Warehouse pickers, care staff and people in small workshops bend and lift all day, and their lower backs tire first. They need a passive back-support exoskeleton: a harness worn over work clothes that helps them rise from a bend, with no battery or motor. Small employers buy it from a catalogue, without a fitter, so wearers must put it on, set it and look after it themselves.

The help must be there when both thighs bend together and must not hinder walking. The wearer sets its strength, and lets it go, with one hand while wearing it. It must pass between racks without catching. It gets sweaty and is washed whole. Whatever tires first must be changeable on site, without sewing or a workshop.

The maker sews technical equipment, has a general metal and plastics shop, and can call on the usual trade suppliers of castings, mouldings, pressings, turned parts, textiles, printed parts, springs and fittings.

| Need | Target or limit |
|---|---|
| Yearly volume | 3,000 |
| Wearer | 165 to 190 cm, up to 100 kg |
| Help in a lift (back bent 35°, hips 60°) | at least 15 N m at the hips |
| Rated pull along the back, both thighs together | 206 N |
| Overload | three times the rated pull without breaking |
| Deepest bend, not blocked | back 45°, hips 90° |
| Walking with the help left on | thighs 30° apart |
| Hand force to set the strength | 80 N at most |
| Mean pressure on the lower back | 20 kPa at most |
| Depth off the back | 70 mm at most |
| Mass | 1.0 kg at most |
| Duty | 15 lifts a minute |
| Washing | whole, at 30 °C |

## Design

**What a bend asks of a spring**

I take the hip axis as 100 mm in front of the back panel and run the pull 15.5 mm behind the panel's plane, so its lever at the hips is about 115 mm. Fifteen newton metres then needs 130 N, or 65 N a side. The travel is long. Hips at 90° draw out 181 mm, a back at 45° about 51 mm more, and I want some 50 mm of pretension: close to 290 mm in all.

A steel spring reaching 100 N over that travel stores 14 J. At 0.2 J/g that is 70 g a side, and it would be a hard lump to sit on. A loop of natural rubber weighs about 32 g. I make it 304 mm long and 18 mm wide, with 3 mm legs, so 2 × 18 × 3 = 108 mm² pulls. A lift from nearly full tension stretches it by 210 mm. With a shear modulus of 0.55 MPa it then gives about 80 N, and two give 2 × 80 × 0.115 = 18 N m. In the deepest bend at full tension they pull about 200 N together, against a rating of 206 N. That is too close to call on an assumed modulus: the rubber's stiffness must be measured, and its width trimmed to suit. The gathered sleeve is a 480 mm tube laid in 148 mm, so it draws flat and stops the stretch at about 332 mm.

**Walking without paying for it**

If each elastic were anchored on its own, thighs 30° apart would stretch one by 30 mm and slacken the other by as much. From full pretension that is 39 N against 13 N, a 3 N m tug at every step. The two sides must trade length. A cord round a small pulley would do it, but both cords would meet at the spine and need leading out again over rubbing guides. I choose a balance beam: 3 mm 7075 plate with cord eyes 56 mm either side of its pin. The stride needs 30 mm at each eye, a rock of 33°, and the root of the hanger fork stops it at 52°. At 103 N a side the bending stress beside the pin is about 46 MPa.

The pin sits 4 mm above the eyes. At 33° the arms are therefore 45 and 49 mm, and the thighs' pulls differ by about a tenth; the cords' lean toward their guides adds to that. I accept it, because the beam tends to come back level.

**Setting the strength from behind one's own back**

An adjuster between shoulders and beam would be simplest, but its tail would hang behind the neck. I turn the strap over a roller at the top instead, so the buckle sits in the small of the back. A second strap from the panel's foot passes through that buckle, and its tail moves twice as far as the beam. The beam's hanger has 54 mm of travel before it meets the roller bracket. Standing, the elastics then pull 2 × 27 = 54 N. The roller adds about a fifth and the doubled strap ideally halves it; with friction in the buckle I expect about 55 N at the tail. Lifting the buckle's tab releases it. That gives back only those 54 mm, though: a lift still draws the slack elastics out by some 160 mm, so the help never really goes. More slack at this buckle won't do, since it climbs as far as the beam sinks and would end out of reach. I won't free the suit for production until one hand can also let out each elastic at its thigh, by 181 + 51 = 232 mm, as much as the deepest bend draws, with the loose straps and the slack elastics kept clear of the racks. The model still lacks both this let-out at the thighs and the means to keep straps and elastics clear.

The price is that the roller carries twice the pull, 412 N. With 38 mm webbing between the cheeks, the 5 mm axle sees 206 × 13 mm = 2,680 N mm, or 218 MPa, and 655 MPa at overload. So it is a bought clevis pin in hardened stainless, and the roller on it is acetal tube. The bracket is bent from 4 mm 5052, since 7075-T6 would crack at a 4 mm inside radius.

**A bow and its string**

The strap between foot and roller would gather a cloth panel like a curtain. Two stays hold it apart, each bearing 103 N. A solid 14 × 1 mm steel strip would buckle at 15 N over the 382 mm from saddle to roller. A flat tube of 14 × 5 × 0.4 mm in 301 spring steel has nearly the same section area but 62 mm⁴, and buckles near 800 N. It still gives a little with the back. The straps' offset bows it about 5 mm at the rated pull, at 140 MPa, which spring steel bears easily. Crossbar and spreader are 4 mm 7075 with tongues bonded into the tubes. A length of 6061 box tube, the saddle, clamps the strap's doubled end on the spreader and lifts the strap level with the cover.

The other 206 N at the roller goes to the shoulders, through webbing loops sewn to the ear straps with laps of about 1.5 widths. At the foot, a 1 mm plate of 158 × 64 mm spreads the push over two foam cushions with a channel for the spine.

**Hanging the beam**

The hanger strap loops round a 4 mm 7075 strap eye. A moulded acetal fork links the eye to the beam, each end on a 4 mm grooved pin. Its cheeks carry 206 N on about 56 mm², under 4 MPa, with about 18 MPa at the holes' edges; acetal yields near 65. Moulding suits 3,000 a year because the fork has two deep, narrow gaps that would be slow to mill. A spare cord hangs unloaded between eye and beam and catches the beam if the fork or a pin fails.

**Getting the pull into cloth**

Cords of 2 mm run through flanged, turned spools in the rubber's ends, with rounded mouths so that a taut cord never saws the latex. At the thigh they meet a flat hook, which slips into a webbing loop on a stiffened hexagonal patch. The root of its 3 × 6 mm bar sees 103 × 13.5 = 1,390 N mm, or 77 MPa, where 7075 yields at 500. That loop runs down behind the joint of the two band arms and is held by a box and cross of 19 × 40 mm: about 207 mm of stitching for 103 N, or 0.5 N/mm. The arms close with hook and loop tape. A short, lighter elastic joins the two hooks.

The eyes of beam and hook are open by a 2.2 mm slit. A closed cord is folded into a hitch, slipped in and cinched, and a tired elastic is changed whole with no seam opened; its upper hitch is reached through the cover's upper window.

Each elastic's upper part runs in a smooth sheath under a guide strap. With the tension slack, the sheath ends 9 mm below the guide. Pulled up 45 mm, it has left the guide and the gathered sleeve runs there instead. That is a wear spot, so the sheath must grow by 54 + 30 − 9 = 75 mm, to stay under the guide at full tension and in a stride, and the sleeve's tube must be cut 75 mm shorter, to keep its stop.

**Making it**

At 3,000 a year steel-rule dies pay for most cloth and foam. Where a nylon edge stays bare I laser-cut it, which seals it. Webbing is hot-cut from the reel. The yoke is laminated cloth drawn hot over a form, as it must clear the roller. Plates are laser-cut, with cord holes countersunk from both faces so that no cord bears on a sharp edge. Buckles, adjusters, cord, knits, binding, rivets and pins are bought. All metal is aluminium or stainless steel, because the frame stays in during washing.

The panel is sewn flat and empty, and the stays slide up into their pockets. The band closes the foot, and the lumbar cushion is bonded on over its seams. The yoke is turned back like a hood while beam, roller and crossbar go in from the top, then stitched down on the ears. Shoulder pads, elastics and thigh wraps are made aside and join last.

**Check against the brief**

- Help in a lift: met on paper with the tension nearly full, about 18 N m. With the tension slack it is only just 15 N m. The rubber is to be tested.
- Rated pull, 206 N: to be tested. Axle, beam, stays, fork and hook hold it by calculation; the other plates, the seams and the small adjusters are still unproven, and must be worked out before release.
- Three times the pull: to be tested by a proof pull on the whole path. Each stay then bears 310 N against 800, but the straps run 20 mm outside the stays and bend them as well, to over 3 × 140 = 420 MPa; I have to work that out before the pull. The central buckle is rated 800 N.
- Deepest bend: the elastics allow it, with 286 mm of stretch against the 332 mm stop. How the straight frame sits on a bent back is to be tested.
- Walking: the travel is met, 33° of 52°; the feel is to be tested.
- Hand force: estimated 55 N, to be tested.
- Setting the help and letting it go: missed. One hand works the tab, but the tension only shifts the help in a lift between 15 and 18 N m.
- Passing between racks: missed. The pull tail hangs 176 mm below its buckle with the tension slack and 176 + 54 = 230 mm with it full, each underarm tail runs 150 mm past its adjuster, and the chest strap's tail runs about 100 mm back from its plug, all of them loose. I have to work out how to hold them without hindering the pull, and where the elastics' slack goes once it is let out.
- Back pressure: I estimate a push of 174 N on 108 cm², 16 kPa; to be tested.
- Depth: met, 56 mm of the 70 allowed, from the deepest cushion to the webbing on the buckle.
- Mass: I aimed at 720 g, but my estimate is about 0.83 kg. That is over my aim and under the limit; to be weighed.
- Fit from 165 to 190 cm and up to 100 kg: four adjusters and the overlapping bands allow for it; to be tested on wearers, along with whether they can put it on alone and whether the bands creep up the thigh.
- Fifteen lifts a minute: the rubber's life is to be tested.
- Washing: the bare 7075 plates can pit against stainless steel, so they must be anodised. The hardened axle can spot in sweat; to be tested.
- Changing tired parts on site: the slit eyes allow it without tools or sewing; working the upper hitch through the window by hand is to be tested.
- Volume: the processes chosen suit 3,000 a year, but the sewing hours per suit are still to be worked out.

design.py (build123d, millimetres) builds the pieces and their assembly, and ends with product, the parts list, where each made piece names the folder of its shop programs. Part 1 of 3:

FILE: design.py
"""Passive back-support exosuit, laid flat and hung upright.

Pieces are placed in the plane of the back panel: x across, y up the spine, z out from the wearer's back.
"""
from collections import namedtuple
from math import asin, atan2, cos, degrees, hypot, pi, radians, sin, sqrt, tan

from build123d import *


# Stock
CLOTH, TAPE, SPACER = 1, 0.5, 2
WIDE_WEB, WEB, CHEST_WEB = 38, 25, 20
CORD_D, LAYER_GAP = 2, 0.04
THREAD_W, THREAD_H, SEAM_INSET = 0.7, 0.3, 2
RED_TACK_D, RED_TACK_L, LONG_TACK_L = 2, 26, 36
LAP_WIDTHS = 1.5  # a loaded end of webbing overlaps by this many widths

# Back panel
PANEL_X, PANEL_FOOT, PANEL_TOP = 86, 327, 729
SHOULDER_Y, NECK_X = 708, 40
MESH_FOOT, MESH_T = PANEL_FOOT + 4, TAPE
MESH_CELL, MESH_PITCH, MESH_ROW = 4.6, 8.4, 5.7
MESH_FIELD = (122, 354, 696)
BACK_PAD_OPENING = (128, 412, 694)
BACK_PAD_T = 3
LUMBAR_Z, LUMBAR_TOP, LUMBAR_HEM = -BACK_PAD_T - CLOTH, 411, 6
LUMBAR_PAD_T, LUMBAR_PAD_R, LUMBAR_EDGE_R, LUMBAR_DRAFT = 10, 500, 4, 5
SPINE_CHANNEL, SPINE_WEB = 22, 4.5
LUMBAR_PLATE, LUMBAR_PLATE_FOOT, LUMBAR_PLATE_T = (158, 64, 8), 335, 1
WINDOW_TAPE_Y, WINDOW_TAPE = 679, (150, 8)
COVER_Z, COVER_R, COVER_FOOT, COVER_TOP, COVER_HEM = 22.5, 10, 395, 699, 6
COVER_BEVEL = (40, 0.62)
WINDOW_X, WINDOW_END_X, WINDOW_R = 66, 42, 3
UPPER_WINDOW, LOWER_WINDOW = (549, 560, 677, 689), (420, 441, 504, 514)
FACE_Z = COVER_Z + CLOTH
EAR_Z = MESH_T + 3 * CLOTH
YOKE_FOOT, YOKE_HEM_Z = UPPER_WINDOW[-1], EAR_Z + CLOTH  # the yoke's foot is trimmed straight
YOKE_Z, YOKE_R, YOKE_SLOPE = 28, 7.5, 35  # the ridge under the hood clears the roller
YOKE_FLANGE = 8  # seam allowance on each ear
HOOD_W, LABEL_W, LABEL_FOOT = (80, 58), (37, 48), 714
TAB_Y, TAB_X, TAB_SLOT = 532, 58, (72, 15, 5)
EAR_TIP, EAR_TIP_W, EAR_TIP_SLANT, EAR_LAP = (75, 758), 28, -20, 2
BAND_Z, BAND_TOP, BAND_SEAM_X = 7, 352, 37.5
BAND_R, BAND_BACK, BAND_NOTCH = 3.5, 29, (WIDE_WEB + 3, 336)
WING = [(88, PANEL_FOOT + 1), (110, 351), (98, 381), (62, 381), (50, BAND_TOP)]
WING_TIP, WING_HEADING = (104, 366), 21
GUIDE_Y, GUIDE_END, GUIDE_TACKS = 395.5, 88, (34, 84.7)
KEEPER_Y, KEEPER_W = 570, 19

# Skeleton
FRAME_Z, FRAME_T = 3.5, 4
FRAME_BACK, FRAME_FACE = FRAME_Z - FRAME_T / 2, FRAME_Z + FRAME_T / 2
STAY_X, STAY_FOOT, STAY_TOP = 74, 350, 684
STAY_W, STAY_T, STAY_WALL, STAY_R = 14, 5, 0.4, 0.8
TONGUE_W, TONGUE_L, SHOULDER_W = 12.6, 22, 15
CROSSBAR_FOOT, CROSSBAR_TOP, CROSSBAR_ARM_H, CROSSBAR_SLOPE = 700, 726, 14, 20
BAR_LOOP_AT, BAR_LOOP_L = (52, 698), 62
BRACKET_T, BRACKET_W, BRACKET_L, BRACKET_BEND, BRACKET_TOP, BRACKET_R = 4, WIDE_WEB + 3, 14, 4, 26, 5
BRACKET_RIVETS = [(12, 721), (-12, 721), (0, 706)]
ROLLER_Y, ROLLER_Z, ROLLER_D, ROLLER_BORE, ROLLER_L = CROSSBAR_TOP - BRACKET_L / 2, 20.5, 10, 5.3, BRACKET_W - 1
AXLE_D, AXLE_HOLE, AXLE_L, AXLE_HEAD, AXLE_PLAY = 5, 5.1, 52, (8, 2), 0.6
CLIP_GROOVE, CLIP_D, CLIP_T, CLIP_MOUTH = 4, 9, 0.7, 3.34  # DIN 6799, size 4
SPREADER_FOOT, SPREADER_H, SPREADER_LOBE = 334, 12, 359
SADDLE_Y, SADDLE_W, SADDLE_H, SADDLE_WALL, SADDLE_R = 348, 20, 16, 2, 2.5
SADDLE_Z = FRAME_FACE + 2 * CLOTH + SADDLE_H / 2
SADDLE_RIVETS = [(x, SADDLE_Y - 3) for x in (-12, 0, 12)]
RIVET_D, RIVET_HOLE, RIVET_HEAD, RIVET_BULB = 3, 3.2, (6, 0.8), (4.6, 2.5)
POCKET_FOOT, POCKET_L, POCKET_SEAM_X = 374, 306, 62

# Differential and elastics
DRIVE_Z = 15.5
BEAM_Y, BEAM_ARM, BEAM_T, BEAM_H, BEAM_RISE, BEAM_LOBE, BEAM_EYE = 602, 56, 3, 14, 4, 20, 5
BEAM_BELLY, BEAM_SLIT_LEAN = (25, -5.5), 35
CORD_SLIT = 2.2  # lets a cord into its eye; as narrow as the laser cuts it in 3 mm plate
HANGER_X, HANGER_Y, HANGER_HOLE, KNOT_D = 22, 605, 2.5, 6
EYE_CHAMFER = 0.7  # wherever a cord passes through a plate
PIVOT_Y, PIVOT_D, PIVOT_L, PIVOT_BORE = BEAM_Y + BEAM_RISE, 4, 10, 4.2
FORK_STEM, FORK_T, FORK_GAP, FORK_DRAFT = 14, PIVOT_L, BEAM_T + 0.3, 0.6
FORK_ROOT, FORK_ROOT_R, FORK_WEB = 20, 1, 2
STRAP_EYE_W, STRAP_EYE_T, STRAP_EYE_TOP, STRAP_EYE_BAR, STRAP_EYE_FLANK = 49, 4, 52, 9, 40
STRAP_EYE_FOOT = FORK_ROOT + FORK_WEB + FORK_ROOT_R
STRAP_SLOT, STRAP_SLOT_R, STRAP_EDGE_R = (WIDE_WEB + 2, 4), 1.8, 1
FORK_PIN_Y, KEEPER_HOLE, KEEPER_HOLE_D = STRAP_EYE_FOOT + FORK_STEM / 2, (11, 33), 3
THIMBLE_D, THIMBLE_BORE, THIMBLE_FLANGE_T, THIMBLE_RIM_R, THIMBLE_PLAY = 4.2, 2.5, 2, 1, 0.4
TUBE_FLARE, TUBE_CHAMFER = 0.4, 0.2
HITCH_AT, BEND_KNOT_D, CORD_BEND = 13, 4.5, 1.4
STRAP_LAP = LAP_WIDTHS * WIDE_WEB
SIDE_LATEX, CROSS_LATEX = (304, 18, 3, THIMBLE_D), (84, 10, 2, THIMBLE_D)  # length, width, leg and gap of each loop
SIDE_SPOOL, CROSS_SPOOL = (10, 2), (8, 1.5)  # flange diameter and mouth radius of their thimbles
SIDE_TOP, SIDE_LEAN = (54, 568), 1.5
SIDE_SLEEVE_END, SIDE_SLEEVE_SWING, SIDE_SLEEVE_TOP = 30, 11, 15
CROSS_Y, CROSS_SLEEVE_END, CROSS_SLEEVE_SWING = 227, 20, 8
SLEEVE_WALL, PLEAT, CUFF_L, CUFF_SEAM_L = 0.5, 6, 6, 14

# Central buckle, from its anchor bar
BUCKLE_Y, BUCKLE_W, BUCKLE_EDGE_R = 429, 49, 2
BUCKLE_TOP, BUCKLE_WAIST, BUCKLE_TIP, BUCKLE_TIP_W, BUCKLE_CORNER_R = 11.5, -17, -35, 36, 4
BUCKLE_WINDOW, BUCKLE_SLOT_W, BUCKLE_SLOT_R, BUCKLE_PITCH = (-19, 7), WIDE_WEB + 1, 2.2, 10
BUCKLE_T, BUCKLE_BAR, BUCKLE_BAR_RISE, BUCKLE_UNDER_R, BUCKLE_RIB = 9, (7, 5), 2, 1, 0.25
BUCKLE_LIP_Y, BUCKLE_LIP_ROOT, BUCKLE_NOTCH = -10.5, 5, (30, -22, 6)
BUCKLE_Z = FACE_Z + 2 * CLOTH + BUCKLE_T / 2
BUCKLE_ROWS = (18, 30)
TAIL_END, TAIL_HEM = 218, 47

# Thigh wraps, from the middle of the hexagonal patch
PATCH_AT, PATCH_TURN, PATCH_Z = (107, 177), 29, 10.5
PATCH_W, PATCH_L, PATCH_TIP, PATCH_R, PATCH_RIM = 100, 125, 38, 3, 6
STIFFENER_T = 1
LOOP_SLOT_Y, LOOP_SLOT, STIFFENER_SEAM = 12, (WEB + 2, 5), 3
LOOP_END, ANCHOR_STITCH_L, ANCHOR_STITCH_Y = 2 - PATCH_L / 2, 40, -21
HOOK_T, HOOK_BAR, HOOK_EYE, HOOK_SIDE_EYE, HOOK_CROSS_EYE, HOOK_SLIT_HEADING = 3, (15, 21), 5, (0, 44), (-8, 39), -58
ARM_W, ARM_SPLAY, ARM_START, ARM_RUN, ARM_R = 60, (27, 27), (34.5, -31), 117, 9
LINING_LAP, ARM_ROOT_Y = 8, 5
ARM_Z = PATCH_Z - CLOTH - STIFFENER_T - CLOTH / 2
ARM_BACK, ARM_TIP_R, ARM_RIM, INNER_LINING_BACK = 234, 22, 5, 30
LOOP_TAPE_T, LOOP_TAPE_START, HOOK_TAPE_L = 1.5, 49, 170
QUILT_ROWS, QUILT_PITCH = 8, 7
SPACER_HOLE, SPACER_PITCH = 3, 6.2

# Shoulder harness
PAD = [(114, 801, 3), (61, 801, 3), (62, 598, 110), (187, 497, 4), (208, 521, 4), (121, 612, 90)]
PAD_RIM = 3
PAD_Z, PAD_FOAM_T = -13, 5
ADJUSTER_Z, ADJUSTER_T, ADJUSTER_W, ADJUSTER_TIP = PAD_Z - 3, 4, 32, 27
ADJUSTER_SLOTS, ADJUSTER_MIDDLE_BAR = [(2, 7), (11, 15.5)], 9
TOP_ADJUSTER, LOW_ADJUSTER = (81, 803, 84), (201, 512, -32)
ADJUSTER_TAB_L, EAR_TAIL, UNDERARM_TAIL, HEM = 42, 32, 177, 8
UNDERARM_CURL = [(10, 76, 18, 10), (14, -127, 20, 47), (11, -123, 34, 23), (20, 79, 32, -45), (13.4, -40, 37, 3.5)]
UNDERARM_LAP = LAP_WIDTHS * WEB
BOX_STITCH, BOX_STITCH_AT = 19, [(86, 772, 0), (174, 534, -42)]
BAR_TACK_L, BAR_TACK_PITCH, RAIL_TACKS = 20, 6, [(87, 672), (102, 587)]
CHEST_AT, CHEST_L = [(98, 608, 190), (-98, 610, 17)], 88
CHEST_SHORT_L, CHEST_TAIL, CHEST_BUCKLE_T = 30, 100, 6

# The wearer's axes
LUMBAR_Y, LUMBAR_DEPTH, HIP_Y, HIP_DEPTH, HIP_X = 322, 50, 236, 100, 90

# Travel of the hanger up to the roller's bracket, swing of the beam to the fork's root, and lift of the buckle's tab
TENSION_TRAVEL, ROCK, RELEASE = ROLLER_Y - BRACKET_L / 2 - PIVOT_Y - STRAP_EYE_TOP, 52, 75


# ---- Folded cloth -------------------------------------------------------------------------------
# A route lists a strip's folds as (straight run before it, angle, radius of the middle layer, skew).

Course = namedtuple("Course", "place route length")
FAR = 2000


def folds(start, route):
    """Each fold in the flat: its frame (X across the fold, from where it begins), width, angle and radius."""
    along = 0
    for run, angle, radius, skew in route:
        width = abs(radians(angle)) * radius
        yield start * Pos(along + run, 0) * Rot(0, 0, skew), width, angle, radius
        along += run + width / cos(radians(skew))


def flat_length(route):
    return sum(run + abs(radians(angle)) * radius / cos(radians(skew)) for run, angle, radius, skew in route)


def layer(route, height):
    """The route of a layer that lies this much above another."""
    return [(run, angle, radius - height * (1 if angle > 0 else -1), skew) for run, angle, radius, skew in route]


def belt(start, rounds, end):
    """A strap seen from its edge, from start round each (x, z, radius) to end; a positive radius turns left."""
    stops, runs, headings = [(*start, 0), *rounds, (*end, 0)], [], []
    for (x0, z0, r0), (x1, z1, r1) in zip(stops, stops[1:]):
        runs.append(sqrt((x1 - x0) ** 2 + (z1 - z0) ** 2 - (r1 - r0) ** 2))
        headings.append(degrees(atan2(z1 - z0, x1 - x0) - atan2(r1 - r0, runs[-1])))
    route = [(run, (b - a) % (360 if r > 0 else -360), abs(r), 0) for run, a, b, (_, _, r) in zip(runs, headings, headings[1:], rounds)]
    return Course(Pos(start[0], 0, start[1]) * Rot(0, -headings[0], 0), route, flat_length(route) + runs[-1])


def between(faces, frame, x0, x1):
    zone = frame * Pos((x0 + x1) / 2, 0) * Face.make_rect(x1 - x0, FAR)
    return [part for face in faces for found in face.intersect(zone) or [] for part in found.faces()]


def fold_axis(angle, radius):
    return Axis((0, 0, radius if angle > 0 else -radius), (0, -1, 0))


def past_fold(frame, width, angle, radius):
    """Where a fold takes the flat that lies beyond it."""
    centre = radius if angle > 0 else -radius
    return frame * Pos(0, 0, centre) * Rot(0, -angle, 0) * Pos(-width, 0, -centre) * frame.inverse()


def through_fold(section, x0, x1, angle):
    """A loft through a fold's sections, from x0 to x1 across it."""
    steps = 4 + int(abs(angle) / 15)
    return Solid.make_loft([section(x0 + (x1 - x0) * k / steps) for k in range(steps + 1)])


def rolled(face, low, high, width, angle, radius):
    """The part of a pattern that lies in a fold, as solids round the fold's axis."""
    axis = fold_axis(angle, radius)
    stations = sorted({round(v.X, 6) for v in face.vertices()})
    for x0, x1 in zip(stations, stations[1:]):
        middle = (x0 + x1) / 2
        sides = [(a, b) for a, b in ((e @ 0, e @ 1) for e in face.edges()) if min(a.X, b.X) < middle < max(a.X, b.X)]
        sides = sorted((lambda x, a=a, b=b: a.Y + (b.Y - a.Y) * (x - a.X) / (b.X - a.X) for a, b in sides), key=lambda side: side(middle))
        sweep_angle = angle * (x1 - x0) / width
        for left, right in zip(sides[::2], sides[1::2]):
            def section(x):
                corners = [(0, left(x), low), (0, right(x), low), (0, right(x), high), (0, left(x), high)]
                return Wire.make_polygon(corners).rotate(axis, angle * x / width)
            if abs(left(x0) - left(x1)) + abs(right(x0) - right(x1)) < 1e-5:
                yield Solid.revolve(Face(section(x0 if angle > 0 else x1)), abs(sweep_angle), axis)
            else:
                yield through_fold(section, x0, x1, sweep_angle)


def drape(pattern, t, *routes, place=Location(), rise=0):
    """A flat pattern, t thick about a plane that lies rise above its own, folded along each (start, route)."""
    def plates(faces, at):
        return [at * Solid.extrude(Pos(0, 0, rise - t / 2) * face, (0, 0, t)) for face in faces]

    base, solids = pattern.faces(), []
    for start, route in routes:
        frames = list(folds(start, route))
        rest, base, at = between(base, frames[0][0], 0, FAR), between(base, frames[0][0], -FAR, 0), place
        for k, (frame, width, angle, radius) in enumerate(frames):
            for face in between(rest, frame, 0, width):
                solids += [at * frame * solid for solid in rolled(frame.inverse() * face, rise - t / 2, rise + t / 2, width, angle, radius)]
            at = at * past_fold(frame, width, angle, radius)
            rest = between(rest, frame, width, FAR)
            if k + 1 < len(frames):
                solids += plates(between(rest, frames[k + 1][0], -FAR, 0), at)
                rest = between(rest, frames[k + 1][0], 0, FAR)
        solids += plates(rest, at)
    first, *others = plates(base, place) + solids
    return first.fuse(*others, glue=True, tol=1e-4)


def flat_strap(course, width):
    return Pos(course.length / 2, 0) * Face.make_rect(course.length, width)


def strap(course, width, t=CLOTH):
    return drape(flat_strap(course, width), t, (Location(), course.route), place=course.place)


def both_sides(half):
    """A symmetric outline from its right half."""
    return [*half, *((-x, y) for x, y in reversed(half) if x)]


def toward(point, heading, distance):
    return point[0] + distance * cos(radians(heading)), point[1] + distance * sin(radians(heading))


def round_corners(corners):
    """Rounds the current sketch's (x, y, radius) corners."""
    for x, y, radius in corners:
        fillet(vertices().sort_by_distance((x, y, 0))[0], radius)


def knit_cells(field, pitch, row, margin):
    """Staggered cell centres that lie inside a face, clear of its edges."""
    box, rim = field.bounding_box(), field.outer_wire()
    middle, columns, rows = box.center(), int(box.size.X / pitch / 2) + 1, int(box.size.Y / row / 2)
    spots = [(middle.X + (i + j % 2 / 2) * pitch, middle.Y + j * row) for j in range(-rows, rows + 1) for i in range(-columns, columns + 1)]
    return [spot for spot in spots if field.is_inside(spot) and rim.distance_to(spot) >= margin]


def knitted(face, cells, d):
    """A face with a knit's open cell at each place."""
    return Face(face.outer_wire(), [Pos(cell) * Wire.make_circle(d / 2) for cell in cells])


def make_binding(outline, inside, t):
    """Tape folded round the edge of a stack of cloth, which is t thick about z = 0; it covers both faces as far as inside."""
    with BuildPart() as binding:
        with BuildSketch():
            add(outline)
            offset(amount=TAPE)
            add(inside, mode=Mode.SUBTRACT)
        extrude(amount=t / 2 + TAPE, both=True)
        extrude(outline, t / 2, both=True, mode=Mode.SUBTRACT)
    return binding.part


def cord(points, bend, closed=True):
    """A cord through points, with rounded turns."""
    with BuildLine() as line:
        FilletPolyline(*points, radius=bend, close=closed)
    first, *others = [Solid.sweep(Face(Wire.make_circle(CORD_D / 2, Plane(edge @ 0, z_dir=edge % 0))), edge) for edge in line.edges()]
    return first.fuse(*others, tol=1e-4)


# ---- Back panel ---------------------------------------------------------------------------------

EAR_CORNERS = [toward(EAR_TIP, EAR_TIP_SLANT, side * EAR_TIP_W / 2) for side in (1, -1)]


def panel_outline(half_width):
    return both_sides([(half_width, MESH_FOOT), (half_width, SHOULDER_Y), *EAR_CORNERS, (NECK_X, PANEL_TOP)])


def make_back_mesh():
    width, foot, top = MESH_FIELD
    field = Pos(0, (foot + top) / 2) * Face.make_rect(width, top - foot)
    with BuildPart() as mesh:
        with BuildSketch(mode=Mode.PRIVATE) as blank:
            Polygon(*panel_outline(PANEL_X), align=None)
        extrude(knitted(blank.face(), knit_cells(field, MESH_PITCH, MESH_ROW, 0), MESH_CELL), MESH_T, dir=(0, 0, 1))
    return mesh.part


def make_back_pad():
    """Knit-faced foam between the skeleton and the wearer; it also backs the ears."""
    width, foot, top = BACK_PAD_OPENING
    with BuildPart() as pad:
        with BuildSketch():
            Polygon(*panel_outline(PANEL_X - CLOTH), align=None)
            with Locations((0, (foot + top) / 2)):
                RectangleRounded(width, top - foot, 12, mode=Mode.SUBTRACT)
        extrude(amount=-BACK_PAD_T)
    return pad.part


def lumbar_plate_outline(play=0):
    width, height, radius = LUMBAR_PLATE
    with BuildSketch() as outline, Locations((0, LUMBAR_PLATE_FOOT + height / 2)):
        RectangleRounded(width + play, height + play, radius)
    return outline.sketch


def make_lumbar_plate():
    """Bears on the spreader and on both stays, and spreads their push over the whole cushion."""
    with BuildPart() as plate:
        extrude(lumbar_plate_outline(), -LUMBAR_PLATE_T)
    return plate.part


def make_lumbar_pad():
    """Two cushions, hollowed to the round of the back, with a channel between them for the spine; they run 8 mm past the plate's foot.
    The elastics press them in with 96 N in a lift and 174 N at the rated pull, a mean of 9 and 16 kPa on their 108 cm2."""
    side, height = PANEL_X - CLOTH, LUMBAR_TOP - LUMBAR_HEM - PANEL_FOOT
    with BuildPart() as cushion:
        with BuildSketch(), Locations((SPINE_CHANNEL / 2, PANEL_FOOT)):
            RectangleRounded(side - SPINE_CHANNEL / 2, height, 8, align=(Align.MIN, Align.MIN))
        extrude(amount=-2 * LUMBAR_PAD_T, taper=LUMBAR_DRAFT)
        with BuildSketch(Plane.XZ), Locations((0, -LUMBAR_PAD_T - LUMBAR_PAD_R)):
            Circle(LUMBAR_PAD_R)
        extrude(amount=-LUMBAR_TOP, mode=Mode.SUBTRACT)
        fillet(cushion.faces().sort_by(Axis.Z)[0].edges(), LUMBAR_EDGE_R)
    with BuildPart() as pad:
        with BuildSketch(), Locations((0, PANEL_FOOT + 1)):
            RectangleRounded(2 * side - 8, LUMBAR_TOP - PANEL_FOOT - 1, 6, align=(Align.CENTER, Align.MIN))
        extrude(amount=-SPINE_WEB, taper=LUMBAR_DRAFT)
        add([cushion.part, mirror(cushion.part, Plane.YZ, mode=Mode.PRIVATE)])
        with BuildSketch(), Locations((0, LUMBAR_TOP - 0.5)):
            RectangleRounded(2 * side - 20, LUMBAR_HEM, 2, align=(Align.CENTER, Align.MAX))
        extrude(amount=CLOTH, taper=LUMBAR_DRAFT)
        extrude(lumbar_plate_outline(play=1), -LUMBAR_PLATE_T, mode=Mode.SUBTRACT)
    return pad.part


def make_ear():
    with BuildPart() as ear:
        with BuildSketch():
            Polygon((NECK_X - 2, PANEL_TOP - EAR_LAP), (PANEL_X + 2, SHOULDER_Y - EAR_LAP), *EAR_CORNERS, (NECK_X - 2, PANEL_TOP + 1), align=None)
        extrude(amount=CLOTH / 2, both=True)
    return ear.part


# The cover rolls down over each side of the panel and is hemmed under the back pad.
COVER_FLAT_X = PANEL_X - COVER_R
COVER_SIDE = [(COVER_FLAT_X, -90, COVER_R + CLOTH / 2, 0), (COVER_Z - COVER_R + BACK_PAD_T - CLOTH, -90, 1.5 * CLOTH, 0)]
COVER_ROUTES = [(Location(), COVER_SIDE), (Rot(0, 0, 180), COVER_SIDE)]


def window(heights):
    with BuildSketch() as opening:
        Polygon(*both_sides(list(zip((WINDOW_END_X, WINDOW_X, WINDOW_X, WINDOW_END_X), heights))), align=None)
        fillet(opening.vertices(), WINDOW_R)
    return opening.sketch


def flat_cover():
    edge, (bevel_x, slope) = flat_length(COVER_SIDE) + COVER_HEM, COVER_BEVEL
    side = flat_length(COVER_SIDE[:1])
    corner = COVER_FOOT + (side - bevel_x) * slope
    with BuildSketch() as flat:
        Polygon(*both_sides([(bevel_x, COVER_FOOT), (side, corner), (edge, corner), (edge, COVER_TOP)]), align=None)
        add([window(UPPER_WINDOW), window(LOWER_WINDOW)], mode=Mode.SUBTRACT)
        with Locations((0, TAB_Y)):  # a tongue under the strap carries the keeper
            RectangleRounded(WIDE_WEB - 2, WINDOW_TAPE_Y + WINDOW_TAPE[1] / 2 - TAB_Y, WINDOW_R, align=(Align.CENTER, Align.MIN))
    return flat.sketch


def make_cover():
    with BuildPart() as cover:
        add(drape(flat_cover(), CLOTH, *COVER_ROUTES))
    return cover.part


YOKE_X = PANEL_X + CLOTH
SHOULDER_SLANT = atan2(PANEL_TOP - SHOULDER_Y, YOKE_X - NECK_X)


def yoke_block(skin, floor, foot, top, radius):
    half = [(YOKE_X + skin, foot), (YOKE_X + skin, SHOULDER_Y + skin * tan(pi / 4 - SHOULDER_SLANT / 2)), (NECK_X + skin * tan(SHOULDER_SLANT / 2), PANEL_TOP + skin)]
    with BuildPart() as block:
        with BuildSketch(Plane.XY.offset(floor)):
            Polygon(*both_sides(half), align=None)
        extrude(amount=top + skin - floor)
        fillet([e for e in block.edges() if e.center().Y > foot + 1 and e.center().Z > floor + 1], radius + skin)
    return block.part


def yoke_form(skin, floor, foot):
    """The solid whose surface lies skin outside the yoke's inner face: a ridge under the hood, and shoulders that lie on the cover."""
    crest, top, slope = HOOD_W[0] / 2 + skin * tan(radians(YOKE_SLOPE / 2)), YOKE_Z + skin, tan(radians(YOKE_SLOPE))
    with BuildPart() as form:
        with BuildSketch(Plane.XZ):
            Polygon(*both_sides([(crest + (top - floor) / slope, floor), (crest - 2 / slope, top + 2)]), align=None)
        extrude(amount=-2 * PANEL_TOP)
        add(yoke_block(skin, floor, foot, YOKE_Z, YOKE_R), mode=Mode.INTERSECT)
        add(yoke_block(skin, floor, foot, FACE_Z, COVER_R + CLOTH))
    return form.part


def on_shoulder(x, beyond):
    """The place at x that lies this far beyond the yoke's shoulder wall."""
    return x, PANEL_TOP - (x - NECK_X) * tan(SHOULDER_SLANT) + (CLOTH + beyond) / cos(SHOULDER_SLANT)


def yoke_flanges():
    """They reach in under the wall, so that they meet it all round its corners."""
    corners = [(NECK_X, -YOKE_FLANGE), (YOKE_X + CLOTH, -YOKE_FLANGE), (YOKE_X + CLOTH, YOKE_FLANGE), (NECK_X + YOKE_FLANGE / 2, YOKE_FLANGE), (NECK_X, 0)]
    with BuildSketch() as flanges:
        Polygon(*(on_shoulder(*corner) for corner in corners), align=None)
        round_corners([(*on_shoulder(*corner), 3) for corner in corners[2:4]])
        mirror(about=Plane.YZ)
    return flanges.sketch


def make_yoke():
    """A soft cap. Its foot laps the cover by 10 mm and is sewn on while both are loose. It is turned back like a hood while the
    crossbar goes in, and then topstitched by its flanges, which lie flat on the ears, 10 mm or more from the metal."""
    with BuildPart() as yoke:
        add(yoke_form(CLOTH, YOKE_HEM_Z, YOKE_FOOT))
        extrude(Pos(0, 0, YOKE_HEM_Z) * yoke_flanges(), CLOTH, dir=(0, 0, 1))
        add(yoke_form(0, YOKE_HEM_Z - 5, YOKE_FOOT - 5), mode=Mode.SUBTRACT)
    return yoke.part


HOOD_Z, HOOD_R = YOKE_Z + 1.5 * CLOTH, YOKE_R + 1.5 * CLOTH
HOOD_ROUTE = [(PANEL_TOP - YOKE_R, -90, HOOD_R, 0)]
HOOD_ROUTES = [(Rot(0, 0, 90), HOOD_ROUTE)]
LABEL_RISE = (CLOTH + TAPE) / 2
LABEL_ROUTES = [(Rot(0, 0, 90), layer(HOOD_ROUTE, LABEL_RISE))]


def flat_hood():
    crown = flat_length(HOOD_ROUTE)
    with BuildSketch() as flat:
        Polygon(*both_sides([(HOOD_W[0] / 2, YOKE_FOOT), (HOOD_W[1] / 2, crown), (HOOD_W[1] / 2, crown + YOKE_Z - YOKE_R - MESH_T)]), align=None)
    return flat.sketch


def make_hood():
    with BuildPart() as hood:
        add(drape(flat_hood(), CLOTH, *HOOD_ROUTES))
    return hood.part


def flat_label_patch():
    with BuildSketch() as flat:
        Polygon(*both_sides([(LABEL_W[0] / 2, LABEL_FOOT - 1), (LABEL_W[1] / 2, flat_length(LABEL_ROUTES[0][1]) + 4)]), align=None)
    return flat.sketch


def make_label_patch():
    with BuildPart() as patch:
        add(drape(flat_label_patch(), TAPE, *LABEL_ROUTES))
    return patch.part


TAB_ROUTES = [(Location(), [(COVER_FLAT_X, -50, COVER_R + 1.5 * CLOTH, 0)])]


def flat_side_tab(slot=True):
    with BuildSketch() as flat:
        half = [(TAB_X - 1, 14), (COVER_FLAT_X, 22), (flat_length(TAB_ROUTES[0][1]) + 2, 16)]
        Polygon(*((x, -y) for x, y in half), *reversed(half), align=None)
        if slot:
            with Locations((TAB_SLOT[0], 0)):
                SlotOverall(*TAB_SLOT[1:], mode=Mode.SUBTRACT)
    return flat.sketch


def make_side_tab():
    with BuildPart() as tab:
        add(drape(flat_side_tab(slot=False), CLOTH, *TAB_ROUTES))
        with BuildSketch(), Locations((TAB_SLOT[0], 0)):
            SlotOverall(*TAB_SLOT[1:])
        extrude(amount=3, both=True, mode=Mode.SUBTRACT)
    return tab.part


def make_window_tape():
    """Ties the cover's rails together."""
    with BuildPart() as tape:
        with BuildSketch():
            Rectangle(*WINDOW_TAPE)
        extrude(amount=-TAPE)
    return tape.part


# The lower band folds round the foot of the back pad, under the lumbar cushion, and pockets the spreader; the saddle stands in its notch.
BAND_FOLD_Y = PANEL_FOOT + BAND_R + CLOTH / 2
BAND_ROUTE = [(0, -90, BAND_R, 0), (BAND_Z + CLOTH + BACK_PAD_T - 2 * BAND_R, -90, BAND_R, 0)]
BAND_ROUTES = [(Pos(0, BAND_FOLD_Y) * Rot(0, 0, -90), BAND_ROUTE)]


def flat_lower_band():
    width, floor = BAND_NOTCH
    with BuildSketch() as flat:
        Polygon(*both_sides([(WING[0][0], BAND_FOLD_Y - flat_length(BAND_ROUTE) - BAND_BACK), (WING[0][0], BAND_FOLD_Y), *WING[1:],
                             (width / 2, BAND_TOP), (width / 2, floor)]), align=None)
    return flat.sketch


def make_lower_band():
    with BuildPart() as band:
        add(drape(flat_lower_band(), CLOTH, *BAND_ROUTES))
    return band.part


def make_wing_backing():
    with BuildPart() as backing:
        with BuildSketch():
            Polygon((WING[0][0], BAND_FOLD_Y + 2), *WING[1:3], (WING[0][0], WING[2][1]), align=None)
        extrude(amount=CLOTH / 2, both=True)
    return backing.part


# The guide strap arches over each sheath, steps over the stay's pocket and lands on the mesh beside it.
GUIDE_X, GUIDE_Z = SIDE_TOP[0] + (SIDE_TOP[1] - GUIDE_Y) * tan(radians(SIDE_LEAN)), MESH_T + CLOTH / 2
STAY_CORNER = (STAY_X + STAY_W / 2 - STAY_R, FRAME_Z + STAY_T / 2 - STAY_R)
POCKET_R = STAY_R + TAPE / 2 + LAYER_GAP
GUIDE_HALF = [(GUIDE_X - 22, GUIDE_Z + 3, 3), (GUIDE_X - 11, COVER_Z - 5.5, -5), (GUIDE_X + 11, COVER_Z - 5.5, -5), (STAY_CORNER[0] - 2.5, STAY_CORNER[1] + 4, 2),
              (*STAY_CORNER, -2), (GUIDE_TACKS[1] - 0.9, GUIDE_Z + 1.5, 1.5)]
GUIDE = belt((-GUIDE_END, GUIDE_Z), [*((-x, z, r) for x, z, r in reversed(GUIDE_HALF)), *GUIDE_HALF], (GUIDE_END, GUIDE_Z))


def make_guide_strap():
    with BuildPart() as guide:
        add(strap(GUIDE, WEB))
    return guide.part


KEEPER_R = 2.25
KEEPER = belt((-4, 0), [(side * (WIDE_WEB / 2 + 0.5), KEEPER_R, -KEEPER_R) for side in (-1, 1)], (4, 0))


def make_keeper():
    with BuildPart() as keeper:
        add(strap(KEEPER, KEEPER_W, TAPE))
    return keeper.part


# ---- Skeleton -----------------------------------------------------------------------------------

# The skeleton is the bow and the central straps are its string: they run 20 mm outside the stays, from the saddle to the roller,
# and touch neither cover nor beam.

def make_stay():
    """A flat tube, I = 62 mm4. Over the 382 mm from the saddle to the roller it buckles at 800 N. At the rated pull it bears 103 N,
    and the straps' offset bows it 5 mm, at 140 MPa."""
    with BuildPart() as stay:
        with BuildSketch():
            RectangleRounded(STAY_W, STAY_T, STAY_R)
            RectangleRounded(STAY_W - 2 * STAY_WALL, STAY_T - 2 * STAY_WALL, STAY_R - STAY_WALL, mode=Mode.SUBTRACT)
        extrude(amount=STAY_TOP - STAY_FOOT)
    return stay.part


def tongue(root, way):
    """The corners of a tongue that is bonded into a stay, from its outer shoulder to its inner one."""
    tip = root + way * TONGUE_L
    half = [(SHOULDER_W / 2, root), (TONGUE_W / 2, root), (TONGUE_W / 2, tip - way * 3), (TONGUE_W / 2 - 1.5, tip)]
    return [(STAY_X + x, y) for x, y in both_sides(half)]


SHOULDER_OUT, SHOULDER_IN = STAY_X + SHOULDER_W / 2, STAY_X - SHOULDER_W / 2


def make_frame_plate(before, tongue_corners, after, rivets):
    with BuildPart() as plate:
        with BuildSketch():
            Polygon(*both_sides([*(corner[:2] for corner in before), *tongue_corners, *(corner[:2] for corner in after)]), align=None)
            round_corners([(side * x, y, radius) for x, y, radius in before + after for side in (1, -1)])
            with Locations(rivets):
                Circle(RIVET_HOLE / 2, mode=Mode.SUBTRACT)
        extrude(amount=FRAME_T)
    return plate.part


def make_crossbar():
    """Its arms slope square to the loops that hang them from the ears."""
    (loop_x, loop_y), slope = BAR_LOOP_AT, tan(radians(CROSSBAR_SLOPE))
    upper_y = loop_y + CROSSBAR_ARM_H / cos(radians(CROSSBAR_SLOPE))
    under = [(20, CROSSBAR_FOOT, 3), *((x, loop_y - (x - loop_x) * slope, radius) for x, radius in ((30, 6), (SHOULDER_IN, 6)))]
    over = [(SHOULDER_OUT, upper_y - (SHOULDER_OUT - loop_x) * slope, 6), (loop_x - (CROSSBAR_TOP - upper_y) / slope, CROSSBAR_TOP, 6)]
    return make_frame_plate(under, tongue(STAY_TOP, -1)[::-1], over, BRACKET_RIVETS)


def make_spreader():
    """Carries the saddle and keeps the stays apart."""
    top = SPREADER_FOOT + SPREADER_H
    over = [(SHOULDER_IN - 4, top, 4), (WIDE_WEB / 2 + 3, top, 4), (WIDE_WEB / 2, SPREADER_LOBE, 2)]
    return make_frame_plate([(SHOULDER_OUT, SPREADER_FOOT, 8)], tongue(STAY_FOOT, 1), over, SADDLE_RIVETS)


def make_saddle():
    """A length of box tube. It clamps the tension strap's doubled end on the spreader, and lifts the strap over the cover."""
    with BuildPart() as saddle:
        with BuildSketch(Plane.YZ):
            RectangleRounded(SADDLE_W, SADDLE_H, SADDLE_R)
            RectangleRounded(SADDLE_W - 2 * SADDLE_WALL, SADDLE_H - 2 * SADDLE_WALL, SADDLE_R - SADDLE_WALL, mode=Mode.SUBTRACT)
        extrude(amount=WIDE_WEB / 2, both=True)
        with BuildSketch(), Locations([(x, y - SADDLE_Y) for x, y in SADDLE_RIVETS]):
            Circle(RIVET_HOLE / 2)
        extrude(amount=-SADDLE_H, mode=Mode.SUBTRACT)
    return saddle.part


BRACKET_H = BRACKET_TOP - FRAME_FACE
BRACKET_TOE = both_sides([(5, CROSSBAR_FOOT - ROLLER_Y), (8, -BRACKET_L / 2)])


def make_roller_bracket():
    """A channel whose cheeks carry the axle and stop the hanger; its toe takes the tilt of the straps' pull."""
    with BuildPart() as bracket:
        with BuildSketch(Plane.XZ):
            RectangleRounded(BRACKET_W + 2 * BRACKET_T, 2 * BRACKET_H, BRACKET_BEND + BRACKET_T, align=(Align.CENTER, Align.MIN))
            with Locations((0, BRACKET_T)):
                RectangleRounded(BRACKET_W, 2 * BRACKET_H, BRACKET_BEND, align=(Align.CENTER, Align.MIN), mode=Mode.SUBTRACT)
        extrude(amount=BRACKET_L / 2, both=True)
        with BuildSketch(Plane.YZ) as cheek:
            Rectangle(BRACKET_L, BRACKET_H, align=(Align.CENTER, Align.MIN))
            fillet(cheek.vertices().group_by(Axis.Y)[-1], BRACKET_R)
            with Locations((0, ROLLER_Z - FRAME_FACE)):
                Circle(AXLE_HOLE / 2, mode=Mode.SUBTRACT)
        extrude(amount=BRACKET_W, both=True, mode=Mode.INTERSECT)
        with BuildSketch():
            Polygon(*BRACKET_TOE, align=None)
        extrude(amount=BRACKET_T)
        with Locations([(x, y - ROLLER_Y, BRACKET_T) for x, y in BRACKET_RIVETS]):
            Hole(RIVET_HOLE / 2, BRACKET_T)
    return bracket.part


def make_roller():
    """Turns on the plain axle and costs a fifth of the strap's pull, so the tail needs about 55 N at full preload."""
    return make_tube(ROLLER_D, ROLLER_BORE, ROLLER_L)


AXLE_GRIP = BRACKET_W + 2 * BRACKET_T + AXLE_PLAY


def make_axle():
    """A hardened, grooved clevis pin, from under its head."""
    head_d, head_t = AXLE_HEAD
    with BuildPart() as axle:
        Cylinder(AXLE_D / 2, AXLE_L, align=(Align.CENTER, Align.CENTER, Align.MAX))
        Cylinder(head_d / 2, head_t, align=(Align.CENTER, Align.CENTER, Align.MIN))
        chamfer(axle.edges().group_by(Axis.Z)[0] + axle.edges().group_by(Axis.Z)[-1], 0.5)
        with BuildSketch(Plane.XY.offset(-AXLE_GRIP)):
            Circle(AXLE_D)
            Circle(CLIP_GROOVE / 2, mode=Mode.SUBTRACT)
        extrude(amount=-CLIP_T - 0.04, mode=Mode.SUBTRACT)
    return axle.part


def make_axle_clip():
    with BuildPart() as clip:
        with BuildSketch():
            Circle(CLIP_D / 2)
            Circle(CLIP_GROOVE / 2, mode=Mode.SUBTRACT)
            Rectangle(CLIP_D, CLIP_MOUTH, align=(Align.MIN, Align.CENTER), mode=Mode.SUBTRACT)
        extrude(amount=CLIP_T)
    return clip.part


def make_rivet(grip, tail):
    """A flat-headed hollow rivet, with its tail as set."""
    with BuildPart() as rivet:
        Cylinder(RIVET_HEAD[0] / 2, RIVET_HEAD[1], align=(Align.CENTER, Align.CENTER, Align.MAX))
        Cylinder(RIVET_D / 2, grip, align=(Align.CENTER, Align.CENTER, Align.MIN))
        with Locations((0, 0, grip)):
            Cylinder(tail[0] / 2, tail[1], align=(Align.CENTER, Align.CENTER, Align.MIN))
        with Locations((0, 0, grip + tail[1])):
            Hole(1, 2)
    return rivet.part


# From the ear's tip down under the crossbar's arm, and back over it. The ear strap lies between the legs.
BAR_LOOP = belt(
    (BAR_LOOP_L, MESH_T + CLOTH / 2),
    [(0, FRAME_Z, -(FRAME_T + CLOTH) / 2), (CROSSBAR_ARM_H, FRAME_FACE - 1, -1.5), (CROSSBAR_ARM_H + 3.6, EAR_Z + 1, 1.5)],
    (BAR_LOOP_L, EAR_Z - CLOTH / 2))


def make_crossbar_loop():
    """Hangs an arm of the crossbar from an ear strap: the pull goes from webbing to webbing, through a box-stitched lap of 38 mm."""
    with BuildPart() as loop:
        add(strap(BAR_LOOP, WEB))
    return loop.part


# The pockets are sewn on empty, and the stays are slid in afterwards.
POCKET = belt(
    (POCKET_SEAM_X, MESH_T + TAPE / 2),
    [(STAY_CORNER[0], MESH_T + TAPE / 2 + POCKET_R, POCKET_R), (*STAY_CORNER, POCKET_R), (2 * STAY_X - STAY_CORNER[0], STAY_CORNER[1], POCKET_R),
     (STAY_X - STAY_W / 2 - 1.3, MESH_T + 1.5 * TAPE + LAYER_GAP + 0.8, -0.8)],
    (POCKET_SEAM_X, MESH_T + 1.5 * TAPE + LAYER_GAP))


def make_stay_pocket():
    with BuildPart() as pocket:
        add(strap(POCKET, POCKET_L, TAPE))
    return pocket.part


# ---- Tension straps, buckle and differential ----------------------------------------------------

BUCKLE_FLOOR, BUCKLE_SOLE = FACE_Z + CLOTH / 2, BUCKLE_Z - BUCKLE_T / 2 + BUCKLE_UNDER_R
BUCKLE_LIP = (BUCKLE_Y + BUCKLE_LIP_Y - BUCKLE_UNDER_R, BUCKLE_SOLE)
BUCKLE_FOOT = (BUCKLE_Y + BUCKLE_WINDOW[1] + BUCKLE_UNDER_R, BUCKLE_SOLE)
BUCKLE_BAR_Z, BUCKLE_BAR_FLAT, BUCKLE_WRAP = BUCKLE_Z + BUCKLE_BAR_RISE, (BUCKLE_BAR[0] - BUCKLE_BAR[1]) / 2, (BUCKLE_BAR[1] + CLOTH) / 2
LAP_Y, PLY = KEEPER_Y - KEEPER_W / 2 + 1, CLOTH + LAYER_GAP
ROLLER_WRAP = (ROLLER_D + CLOTH) / 2


def taut(y, plies=0):
    """A place on the straight run from the buckle to the roller, or on a ply that lies on it."""
    share = (y - BUCKLE_FOOT[0]) / (ROLLER_Y - BUCKLE_FOOT[0])
    return y, BUCKLE_FLOOR + share * (ROLLER_Z + ROLLER_WRAP - PLY - BUCKLE_FLOOR) + plies * PLY


# From the loop on the buckle's anchor bar up to the lap joint under the keeper.
CENTRAL = belt(
    taut(BUCKLE_FOOT[0] + STRAP_LAP, 1),
    [(BUCKLE_FOOT[0], BUCKLE_SOLE + LAYER_GAP, -1.5), *((BUCKLE_Y + way * BUCKLE_BAR_FLAT, BUCKLE_BAR_Z, BUCKLE_WRAP) for way in (1, -1)), (*BUCKLE_FOOT, 2.5)],
    taut(LAP_Y + STRAP_LAP))

# From the lap joint up over the roller, and down inside to its loop round the strap eye's bar. The loop's lap lies away from the roller
# and runs on round it, so that its end meets nothing. The stitches of both laps are not drawn
INNER_LEG_Z, BAR_RISE = ROLLER_Z - ROLLER_WRAP, STRAP_EYE_T / 2 - STRAP_EDGE_R
BAR_TOP, BAR_UNDER = PIVOT_Y + STRAP_EYE_TOP, PIVOT_Y + STRAP_EYE_TOP - STRAP_EYE_BAR + STRAP_EDGE_R
BAR_ROUNDS = [(y, DRIVE_Z + way * BAR_RISE, STRAP_EDGE_R + CLOTH / 2) for y, way in ((BAR_TOP, 1), (BAR_UNDER, 1), (BAR_UNDER, -1), (BAR_TOP, -1))]
EYE_NECK = BAR_TOP + 7
HANGER = belt(
    taut(LAP_Y, 1),
    [(ROLLER_Y, ROLLER_Z, -ROLLER_WRAP), (EYE_NECK, INNER_LEG_Z + 3, -3), *BAR_ROUNDS, (EYE_NECK, INNER_LEG_Z - PLY - 3, -3), (ROLLER_Y, ROLLER_Z, ROLLER_WRAP + PLY)],
    (ROLLER_Y + ROLLER_WRAP + PLY, ROLLER_Z + 2))


def make_central_strap():
    with BuildPart() as central:
        add(strap(CENTRAL, WIDE_WEB))
    return central.part


def make_hanger_strap():
    with BuildPart() as hanger:
        add(strap(HANGER, WIDE_WEB))
    return hanger.part


# From its doubled end under the saddle, half round the saddle, under the buckle's lip and over its middle bar, back under the lip and down
# to the hemmed tail. The fold is too thick to draw through the clamp, and three rivets go through both plies.
SADDLE_WRAP, SADDLE_FLAT, SADDLE_RISE = SADDLE_R + CLOTH / 2, SADDLE_W / 2 - SADDLE_R, SADDLE_H / 2 - SADDLE_R
TENSION_START = SPREADER_FOOT + 1
TENSION = belt(
    (TENSION_START, FRAME_FACE + CLOTH / 2 - LAYER_GAP),
    [(SPREADER_LOBE + 5, FRAME_FACE + 2 - LAYER_GAP, 1.5),
     *((SADDLE_Y + y * SADDLE_FLAT, SADDLE_Z + z * SADDLE_RISE, -SADDLE_WRAP) for y, z in ((1, -1), (-1, -1), (-1, 1))),
     (*BUCKLE_LIP, BUCKLE_UNDER_R + CLOTH / 2 + PLY), *((BUCKLE_Y - BUCKLE_PITCH + way * BUCKLE_BAR_FLAT, BUCKLE_BAR_Z, BUCKLE_WRAP) for way in (1, -1)),
     (*BUCKLE_LIP, -BUCKLE_UNDER_R - CLOTH / 2), (TAIL_END + 2, BUCKLE_FLOOR - 0.5, 1.5), (TAIL_END + 14, BUCKLE_FLOOR - 3 - LAYER_GAP, -3)],
    (TAIL_END + TAIL_HEM, BUCKLE_FLOOR - LAYER_GAP))


def flat_tension_strap():
    second_ply = flat_length(TENSION.route[:2]) + SADDLE_Y + SADDLE_FLAT
    with BuildSketch() as flat:
        add(flat_strap(TENSION, WIDE_WEB))
        with Locations([(along, x) for x, y in SADDLE_RIVETS for along in (y - TENSION_START, second_ply - y)]):
            Circle(RIVET_HOLE / 2, mode=Mode.SUBTRACT)
    return flat.sketch


def make_tension_strap():
    with BuildPart() as tension:
        add(drape(flat_tension_strap(), CLOTH, (Location(), TENSION.route), place=TENSION.place))
    return tension.part


def make_central_buckle():
    """A ladder lock for 38 mm webbing. The loaded strap turns 60 degrees over the ramped lip and pinches its own tail there, and the
    ribs of lip and bar bite into the weave. Lifting the tab frees it."""
    (low, high), (notch_w, notch_end, notch_h) = BUCKLE_WINDOW, BUCKLE_NOTCH
    bar, lip, rib_r = (-BUCKLE_PITCH, BUCKLE_BAR_RISE), (BUCKLE_LIP[0] - BUCKLE_Y, BUCKLE_SOLE - BUCKLE_Z), 2 * BUCKLE_RIB
    with BuildPart() as buckle:
        with BuildSketch() as outline:
            Polygon(*both_sides([(BUCKLE_TIP_W / 2, BUCKLE_TIP), (BUCKLE_W / 2, BUCKLE_WAIST), (BUCKLE_W / 2, BUCKLE_TOP)]), align=None)
            fillet(outline.vertices(), BUCKLE_CORNER_R)
            with Locations((0, (low + high) / 2)):
                RectangleRounded(BUCKLE_SLOT_W, high - low, BUCKLE_SLOT_R, mode=Mode.SUBTRACT)
        extrude(amount=BUCKLE_T / 2, both=True)
        fillet(buckle.edges().group_by(Axis.Z)[-1], BUCKLE_EDGE_R)
        fillet(buckle.edges().group_by(Axis.Z)[0], BUCKLE_UNDER_R)
        with Locations((0, notch_end, -BUCKLE_T / 2)):
            Box(notch_w, notch_end - BUCKLE_TIP + 1, 2 * notch_h, align=(Align.CENTER, Align.MAX, Align.CENTER), mode=Mode.SUBTRACT)
        with BuildSketch(Plane.YZ):
            with Locations((0, BUCKLE_BAR_RISE), bar):
                SlotOverall(*BUCKLE_BAR)
            SlotCenterPoint(((low - 1 + lip[0]) / 2, lip[1]), lip, 2 * BUCKLE_UNDER_R)
            Polygon((lip[0], lip[1] + BUCKLE_UNDER_R), (low - 1, BUCKLE_LIP_ROOT - BUCKLE_T / 2), (low - 1, lip[1]), lip, align=None)
            with Locations([toward((bar[0] + way * BUCKLE_BAR_FLAT, bar[1]), heading, BUCKLE_BAR[1] / 2 - BUCKLE_RIB) for way, heading in ((1, 0), (1, 55), (-1, 125), (-1, 180))]):
                Circle(rib_r)
            with Locations([toward(lip, heading, BUCKLE_UNDER_R - BUCKLE_RIB) for heading in (-90, -20, 50)]):
                Circle(rib_r)
        extrude(amount=BUCKLE_SLOT_W / 2 + BUCKLE_EDGE_R, both=True)
    return buckle.part


STRAP_SLOT_Y = STRAP_EYE_TOP - STRAP_EYE_BAR - STRAP_SLOT[1] / 2
KEEPER_HOLES = [(side * KEEPER_HOLE[0], KEEPER_HOLE[1], KEEPER_HOLE_D) for side in (1, -1)]


def strap_eye_blank():
    with BuildSketch() as blank:
        Polygon(*both_sides([(FORK_STEM / 2, STRAP_EYE_FOOT), (STRAP_EYE_W / 2, STRAP_EYE_FLANK), (STRAP_EYE_W / 2, STRAP_EYE_TOP)]), align=None)
        fillet(blank.vertices(), 2)
        with Locations((0, STRAP_SLOT_Y)):
            RectangleRounded(*STRAP_SLOT, STRAP_SLOT_R, mode=Mode.SUBTRACT)
    return blank.sketch

def make_strap_eye():
    """Hangs in the hanger strap's loop, and carries the fork and the keeper cord. The corners of its slot bear 58 MPa at the rated pull,
    where 7075 yields at 500 and endures 150. The beam's pin is on the origin."""
    with BuildPart() as eye:
        extrude(strap_eye_blank(), STRAP_EYE_T / 2, both=True)
        fillet([edge for face in eye.faces().filter_by(Plane.XY) for edge in face.inner_wires()[0].edges()], STRAP_EDGE_R)
        for x, y, d in KEEPER_HOLES:
            add(Pos(x, y) * cord_eye(d, STRAP_EYE_T), mode=Mode.SUBTRACT)
        with Locations((0, FORK_PIN_Y)):
            Hole(PIVOT_D / 2)
    return eye.part


def make_hanger_fork():
    """A link, forked at both ends: one is pinned over the strap eye's foot, and the other is the beam's bearing, whose root ends
    the swing. Its cheeks bear 4 MPa beside the pins at the rated pull, and 18 MPa at the holes' edges. The beam's pin is on the origin."""
    with BuildPart() as fork:
        with BuildSketch(), Locations((0, FORK_PIN_Y / 2)):
            RectangleRounded(FORK_STEM, FORK_PIN_Y + FORK_STEM, FORK_STEM / 2 - 2)
        extrude(amount=FORK_T / 2, both=True, taper=FORK_DRAFT)
        add(fork_gaps(), mode=Mode.SUBTRACT)
        with Locations((0, 0), (0, FORK_PIN_Y)):
            Hole(PIVOT_BORE / 2)
    return fork.part


def fork_gaps(length=FORK_ROOT + FORK_STEM):
    """The rooms between the fork's cheeks, for the beam and for the strap eye; each widens toward its mouth."""
    gaps = []
    for root, height, way in ((FORK_ROOT, FORK_GAP, 1), (FORK_ROOT + FORK_WEB, STRAP_EYE_T + 0.1, -1)):
        mouth, flare = root - way * length, length * tan(radians(FORK_DRAFT))
        with BuildPart(mode=Mode.PRIVATE) as gap:
            with BuildSketch(Plane.YZ):
                Polygon((root, -height / 2), (root, height / 2), (mouth, height / 2 + flare), (mouth, -height / 2 - flare), align=None)
                round_corners([(root, side * height / 2, FORK_ROOT_R) for side in (1, -1)])
            extrude(amount=FORK_STEM, both=True)
        gaps.append(gap.part)
    return gaps


def make_pivot_pin():
    """Its middle third is grooved, and stands proud of the hole that it grips."""
    with BuildPart() as pin:
        Cylinder(PIVOT_D / 2, PIVOT_L)
        chamfer(pin.edges().filter_by(GeomType.CIRCLE), 0.4)
        Cylinder(PIVOT_D / 2 + 0.03, BEAM_T)
    return pin.part


BEAM_EYES = [*((side * BEAM_ARM, 0, BEAM_EYE) for side in (1, -1)), *((side * HANGER_X, HANGER_Y - BEAM_Y, HANGER_HOLE) for side in (1, -1))]


def cord_eye(d, t):
    """A hole through a plate, countersunk from both faces."""
    half = [(0, -t / 2), (d / 2 + EYE_CHAMFER, -t / 2), (d / 2, EYE_CHAMFER - t / 2)]
    with BuildPart() as eye:
        with BuildSketch(Plane.XZ):
            Polygon(*half, *((r, -z) for r, z in reversed(half)), align=None)
        revolve()
    return eye.part


def beam_outline():
    """A slit leads into each end eye from above, so that a closed cord is slipped over the horn; at no angle of the beam can it pull that way."""
    belly_x, belly_y = BEAM_BELLY
    with BuildSketch() as outline:
        with BuildLine(mode=Mode.PRIVATE) as arch:
            ThreePointArc((-BEAM_ARM, 0), (0, BEAM_RISE), (BEAM_ARM, 0))
        SlotArc(arch.wire(), BEAM_H)
        Polygon(*both_sides([(belly_x, belly_y), (belly_x - belly_y * 2, 0)]), align=None)
        with Locations((BEAM_ARM, 0), (-BEAM_ARM, 0)):
            RegularPolygon(BEAM_LOBE / 2, 8, major_radius=False, rotation=22.5)
        fillet(outline.vertices(), 1.5)
        for side in (1, -1):
            with Locations(Pos(side * BEAM_ARM, 0) * Rot(0, 0, 90 + side * BEAM_SLIT_LEAN)):
                SlotCenterPoint((BEAM_LOBE / 2, 0), (0, 0), CORD_SLIT, mode=Mode.SUBTRACT)
    return outline.sketch


def make_balance_beam():
    with BuildPart() as beam:
        extrude(beam_outline(), BEAM_T / 2, both=True)
        for x, y, d in BEAM_EYES:
            add(Pos(x, y) * cord_eye(d, BEAM_T), mode=Mode.SUBTRACT)
        with Locations((0, BEAM_RISE)):
            Hole(PIVOT_D / 2)
    return beam.part


CORD_LIFT = (BEAM_T + CORD_D) / 2 + 0.15


def make_tube(d, bore, length):
    with BuildPart() as tube:
        Cylinder(d / 2, length)
        chamfer(tube.edges().filter_by(GeomType.CIRCLE), TUBE_CHAMFER)
        Hole(bore / 2)
        chamfer(tube.edges(Select.LAST).filter_by(GeomType.CIRCLE), TUBE_FLARE)
    return tube.part


def spool_length(latex):
    return latex[1] + THIMBLE_PLAY + 2 * THIMBLE_FLANGE_T


def make_spool(latex, spool):
    """The latex lies on the barrel, between the flanges. The cord runs through the bore, round a trumpet mouth and over the flange's
    rounded rim, so that even when taut it passes clear of the rubber."""
    (flange_d, mouth_r), end = spool, spool_length(latex) / 2
    half = [(THIMBLE_BORE / 2, end), (flange_d / 2, end), (flange_d / 2, end - THIMBLE_FLANGE_T), (THIMBLE_D / 2, end - THIMBLE_FLANGE_T)]
    with BuildPart() as thimble:
        with BuildSketch(Plane.XZ):
            Polygon(*half, *((r, -z) for r, z in reversed(half)), align=None)
            round_corners([(r, way * z, radius) for (r, z), radius in zip(half, (mouth_r, THIMBLE_RIM_R)) for way in (1, -1)])
        revolve()
    return thimble.part


def make_thimble():
    return make_spool(SIDE_LATEX, SIDE_SPOOL)


def make_cross_thimble():
    return make_spool(CROSS_LATEX, CROSS_SPOOL)


def make_hanger_cord():
    """Hangs unloaded through the strap eye, and ends in stopper knots behind the beam; it catches the beam if the fork or a pin should fail."""
    knot_z, foot = -BEAM_T / 2 - sqrt(KNOT_D ** 2 - (HANGER_HOLE + 2 * EYE_CHAMFER) ** 2) / 2, HANGER_Y - PIVOT_Y
    lean, lift = (HANGER_HOLE - CORD_D) / 2, (STRAP_EYE_T + CORD_D) / 2
    half = [(HANGER_X, foot + lean, knot_z), (HANGER_X, foot + lean, CORD_LIFT), (HANGER_X - 1, 20, lift), (*KEEPER_HOLE, lift), (*KEEPER_HOLE, -(FORK_T + CORD_D) / 2)]
    with BuildPart() as hanger:
        add(cord([*half, *((-x, y, z) for x, y, z in reversed(half))], CORD_BEND, closed=False))
        with Locations([(side * HANGER_X, foot, knot_z) for side in (1, -1)]):
            Sphere(KNOT_D / 2)
    return hanger.part


def make_latex(length, width, thickness, gap):
    """A flat loop of natural rubber, 45 Shore A."""
    with BuildPart() as loop:
        with BuildSketch():
            SlotCenterToCenter(length, gap + 2 * thickness)
            SlotCenterToCenter(length, gap, mode=Mode.SUBTRACT)
        extrude(amount=width / 2, both=True)
    return loop.part


def make_side_latex():
    return make_latex(*SIDE_LATEX)


def make_cross_latex():
    return make_latex(*CROSS_LATEX)


def make_cord_loop(latex, spool, eye):
    """A loop through the thimble at the end of a latex loop (the origin; the latex lies toward -x), knotted to length on a two-pin jig,
    and drawn taut. Its bight is folded into a girth hitch in the hand, slipped over a horn of beam or hook and along the slit
    into the eye, and cinched there; slackened, it comes off the same way."""
    (flange_d, mouth_r), side = spool, (spool_length(latex) + CORD_D) / 2
    heading, pair = degrees(atan2(eye[1], eye[0] - flange_d / 2)), CORD_D / 2 + 0.05
    hitch = [(HITCH_AT + 3, pair, 0), (HITCH_AT - 3, pair, CORD_LIFT), (pair, pair, CORD_LIFT), (pair, pair, -CORD_LIFT), (HITCH_AT, 3 * pair, -CORD_LIFT), (HITCH_AT, 3 * pair, 3.6)]
    bends = [mouth_r + CORD_D / 2, THIMBLE_RIM_R + CORD_D / 2, *[CORD_BEND] * len(hitch)]

    def strand(way):
        points = [(*toward(toward(eye, heading, -back), heading + 90, way * across), z) for back, across, z in hitch]
        turn = max(atan2(side - way * points[0][1], points[0][0] - flange_d / 2), 0)
        rim = flange_d / 2 - THIMBLE_RIM_R + bends[1] * tan(turn / 2)
        return [((THIMBLE_BORE - CORD_D) / 2, way * side, 0), (rim, way * side, 0), *points]

    start, onward = (Vector(point) for point in strand(-1 if eye[1] > 0 else 1)[1:3])
    with BuildPart() as loop:
        add(cord([*strand(1), *reversed(strand(-1))], [*bends, *reversed(bends)]))
        with Locations(start + (onward - start).normalized() * 2 * BEND_KNOT_D):
            Sphere(BEND_KNOT_D / 2)
    return loop.part


def make_cuff_seam():
    """Sews a sleeve's flat cuff down on both legs of its cord."""
    with BuildPart() as seam:
        with BuildSketch(Plane.YZ):
            Rectangle(CUFF_SEAM_L, CORD_D + 2 * (SLEEVE_WALL + THREAD_H))
            Rectangle(CUFF_SEAM_L - 2 * THREAD_W, CORD_D, mode=Mode.SUBTRACT)
        extrude(amount=THREAD_W / 2, both=True)
    return seam.part


def make_sleeve(rows, seams):
    """Tubular webbing gathered along x, through rows of (x, sideways, width and height of the bore, depth of the pleats)."""
    first, last = rows[0][0], rows[-1][0]

    def section(x, wall, k=None):
        a, b = next((a, b) for a, b in zip(rows, rows[1:]) if x <= b[0] + 1e-6)
        sideways, bore_w, bore_h, depth = (p + (q - p) * (x - a[0]) / (b[0] - a[0]) for p, q in zip(a[1:], b[1:]))
        depth = depth if k and x < last - 1 else 0
        crest = depth and k % 2 * depth * (0.8 + 0.2 * sin(1.3 * k))
        half_w, half_h = bore_w / 2 + wall + 1.5 * crest, bore_h / 2 + wall + crest
        power, turns = 5.5 - crest, [2 * pi * i / 16 for i in range(16)]
        ring = [Vector(0, half_w * cos(t), half_h * sin(t)) / (abs(cos(t)) ** power + abs(sin(t)) ** power) ** (1 / power) for t in turns]
        place = Pos(x, sideways + (depth and 0.6 * crest * sin(0.9 * k))) * Rot(0, 0, depth and 4 * depth * sin(0.55 * k))
        return place * Wire(Edge.make_spline(ring, periodic=True, parameters=[*turns, 2 * pi]))

    count = 2 * round((last - first) / PLEAT)
    with BuildPart() as sleeve:
        add(Solid.make_loft([section(first + (last - first) * k / count, SLEEVE_WALL, k) for k in range(count + 1)], ruled=True))
        add(Solid.make_loft([section(row[0], 0) for row in rows], ruled=True), mode=Mode.SUBTRACT)
        add([place * make_cuff_seam() for place in seams], mode=Mode.SUBTRACT)
    return sleeve.part
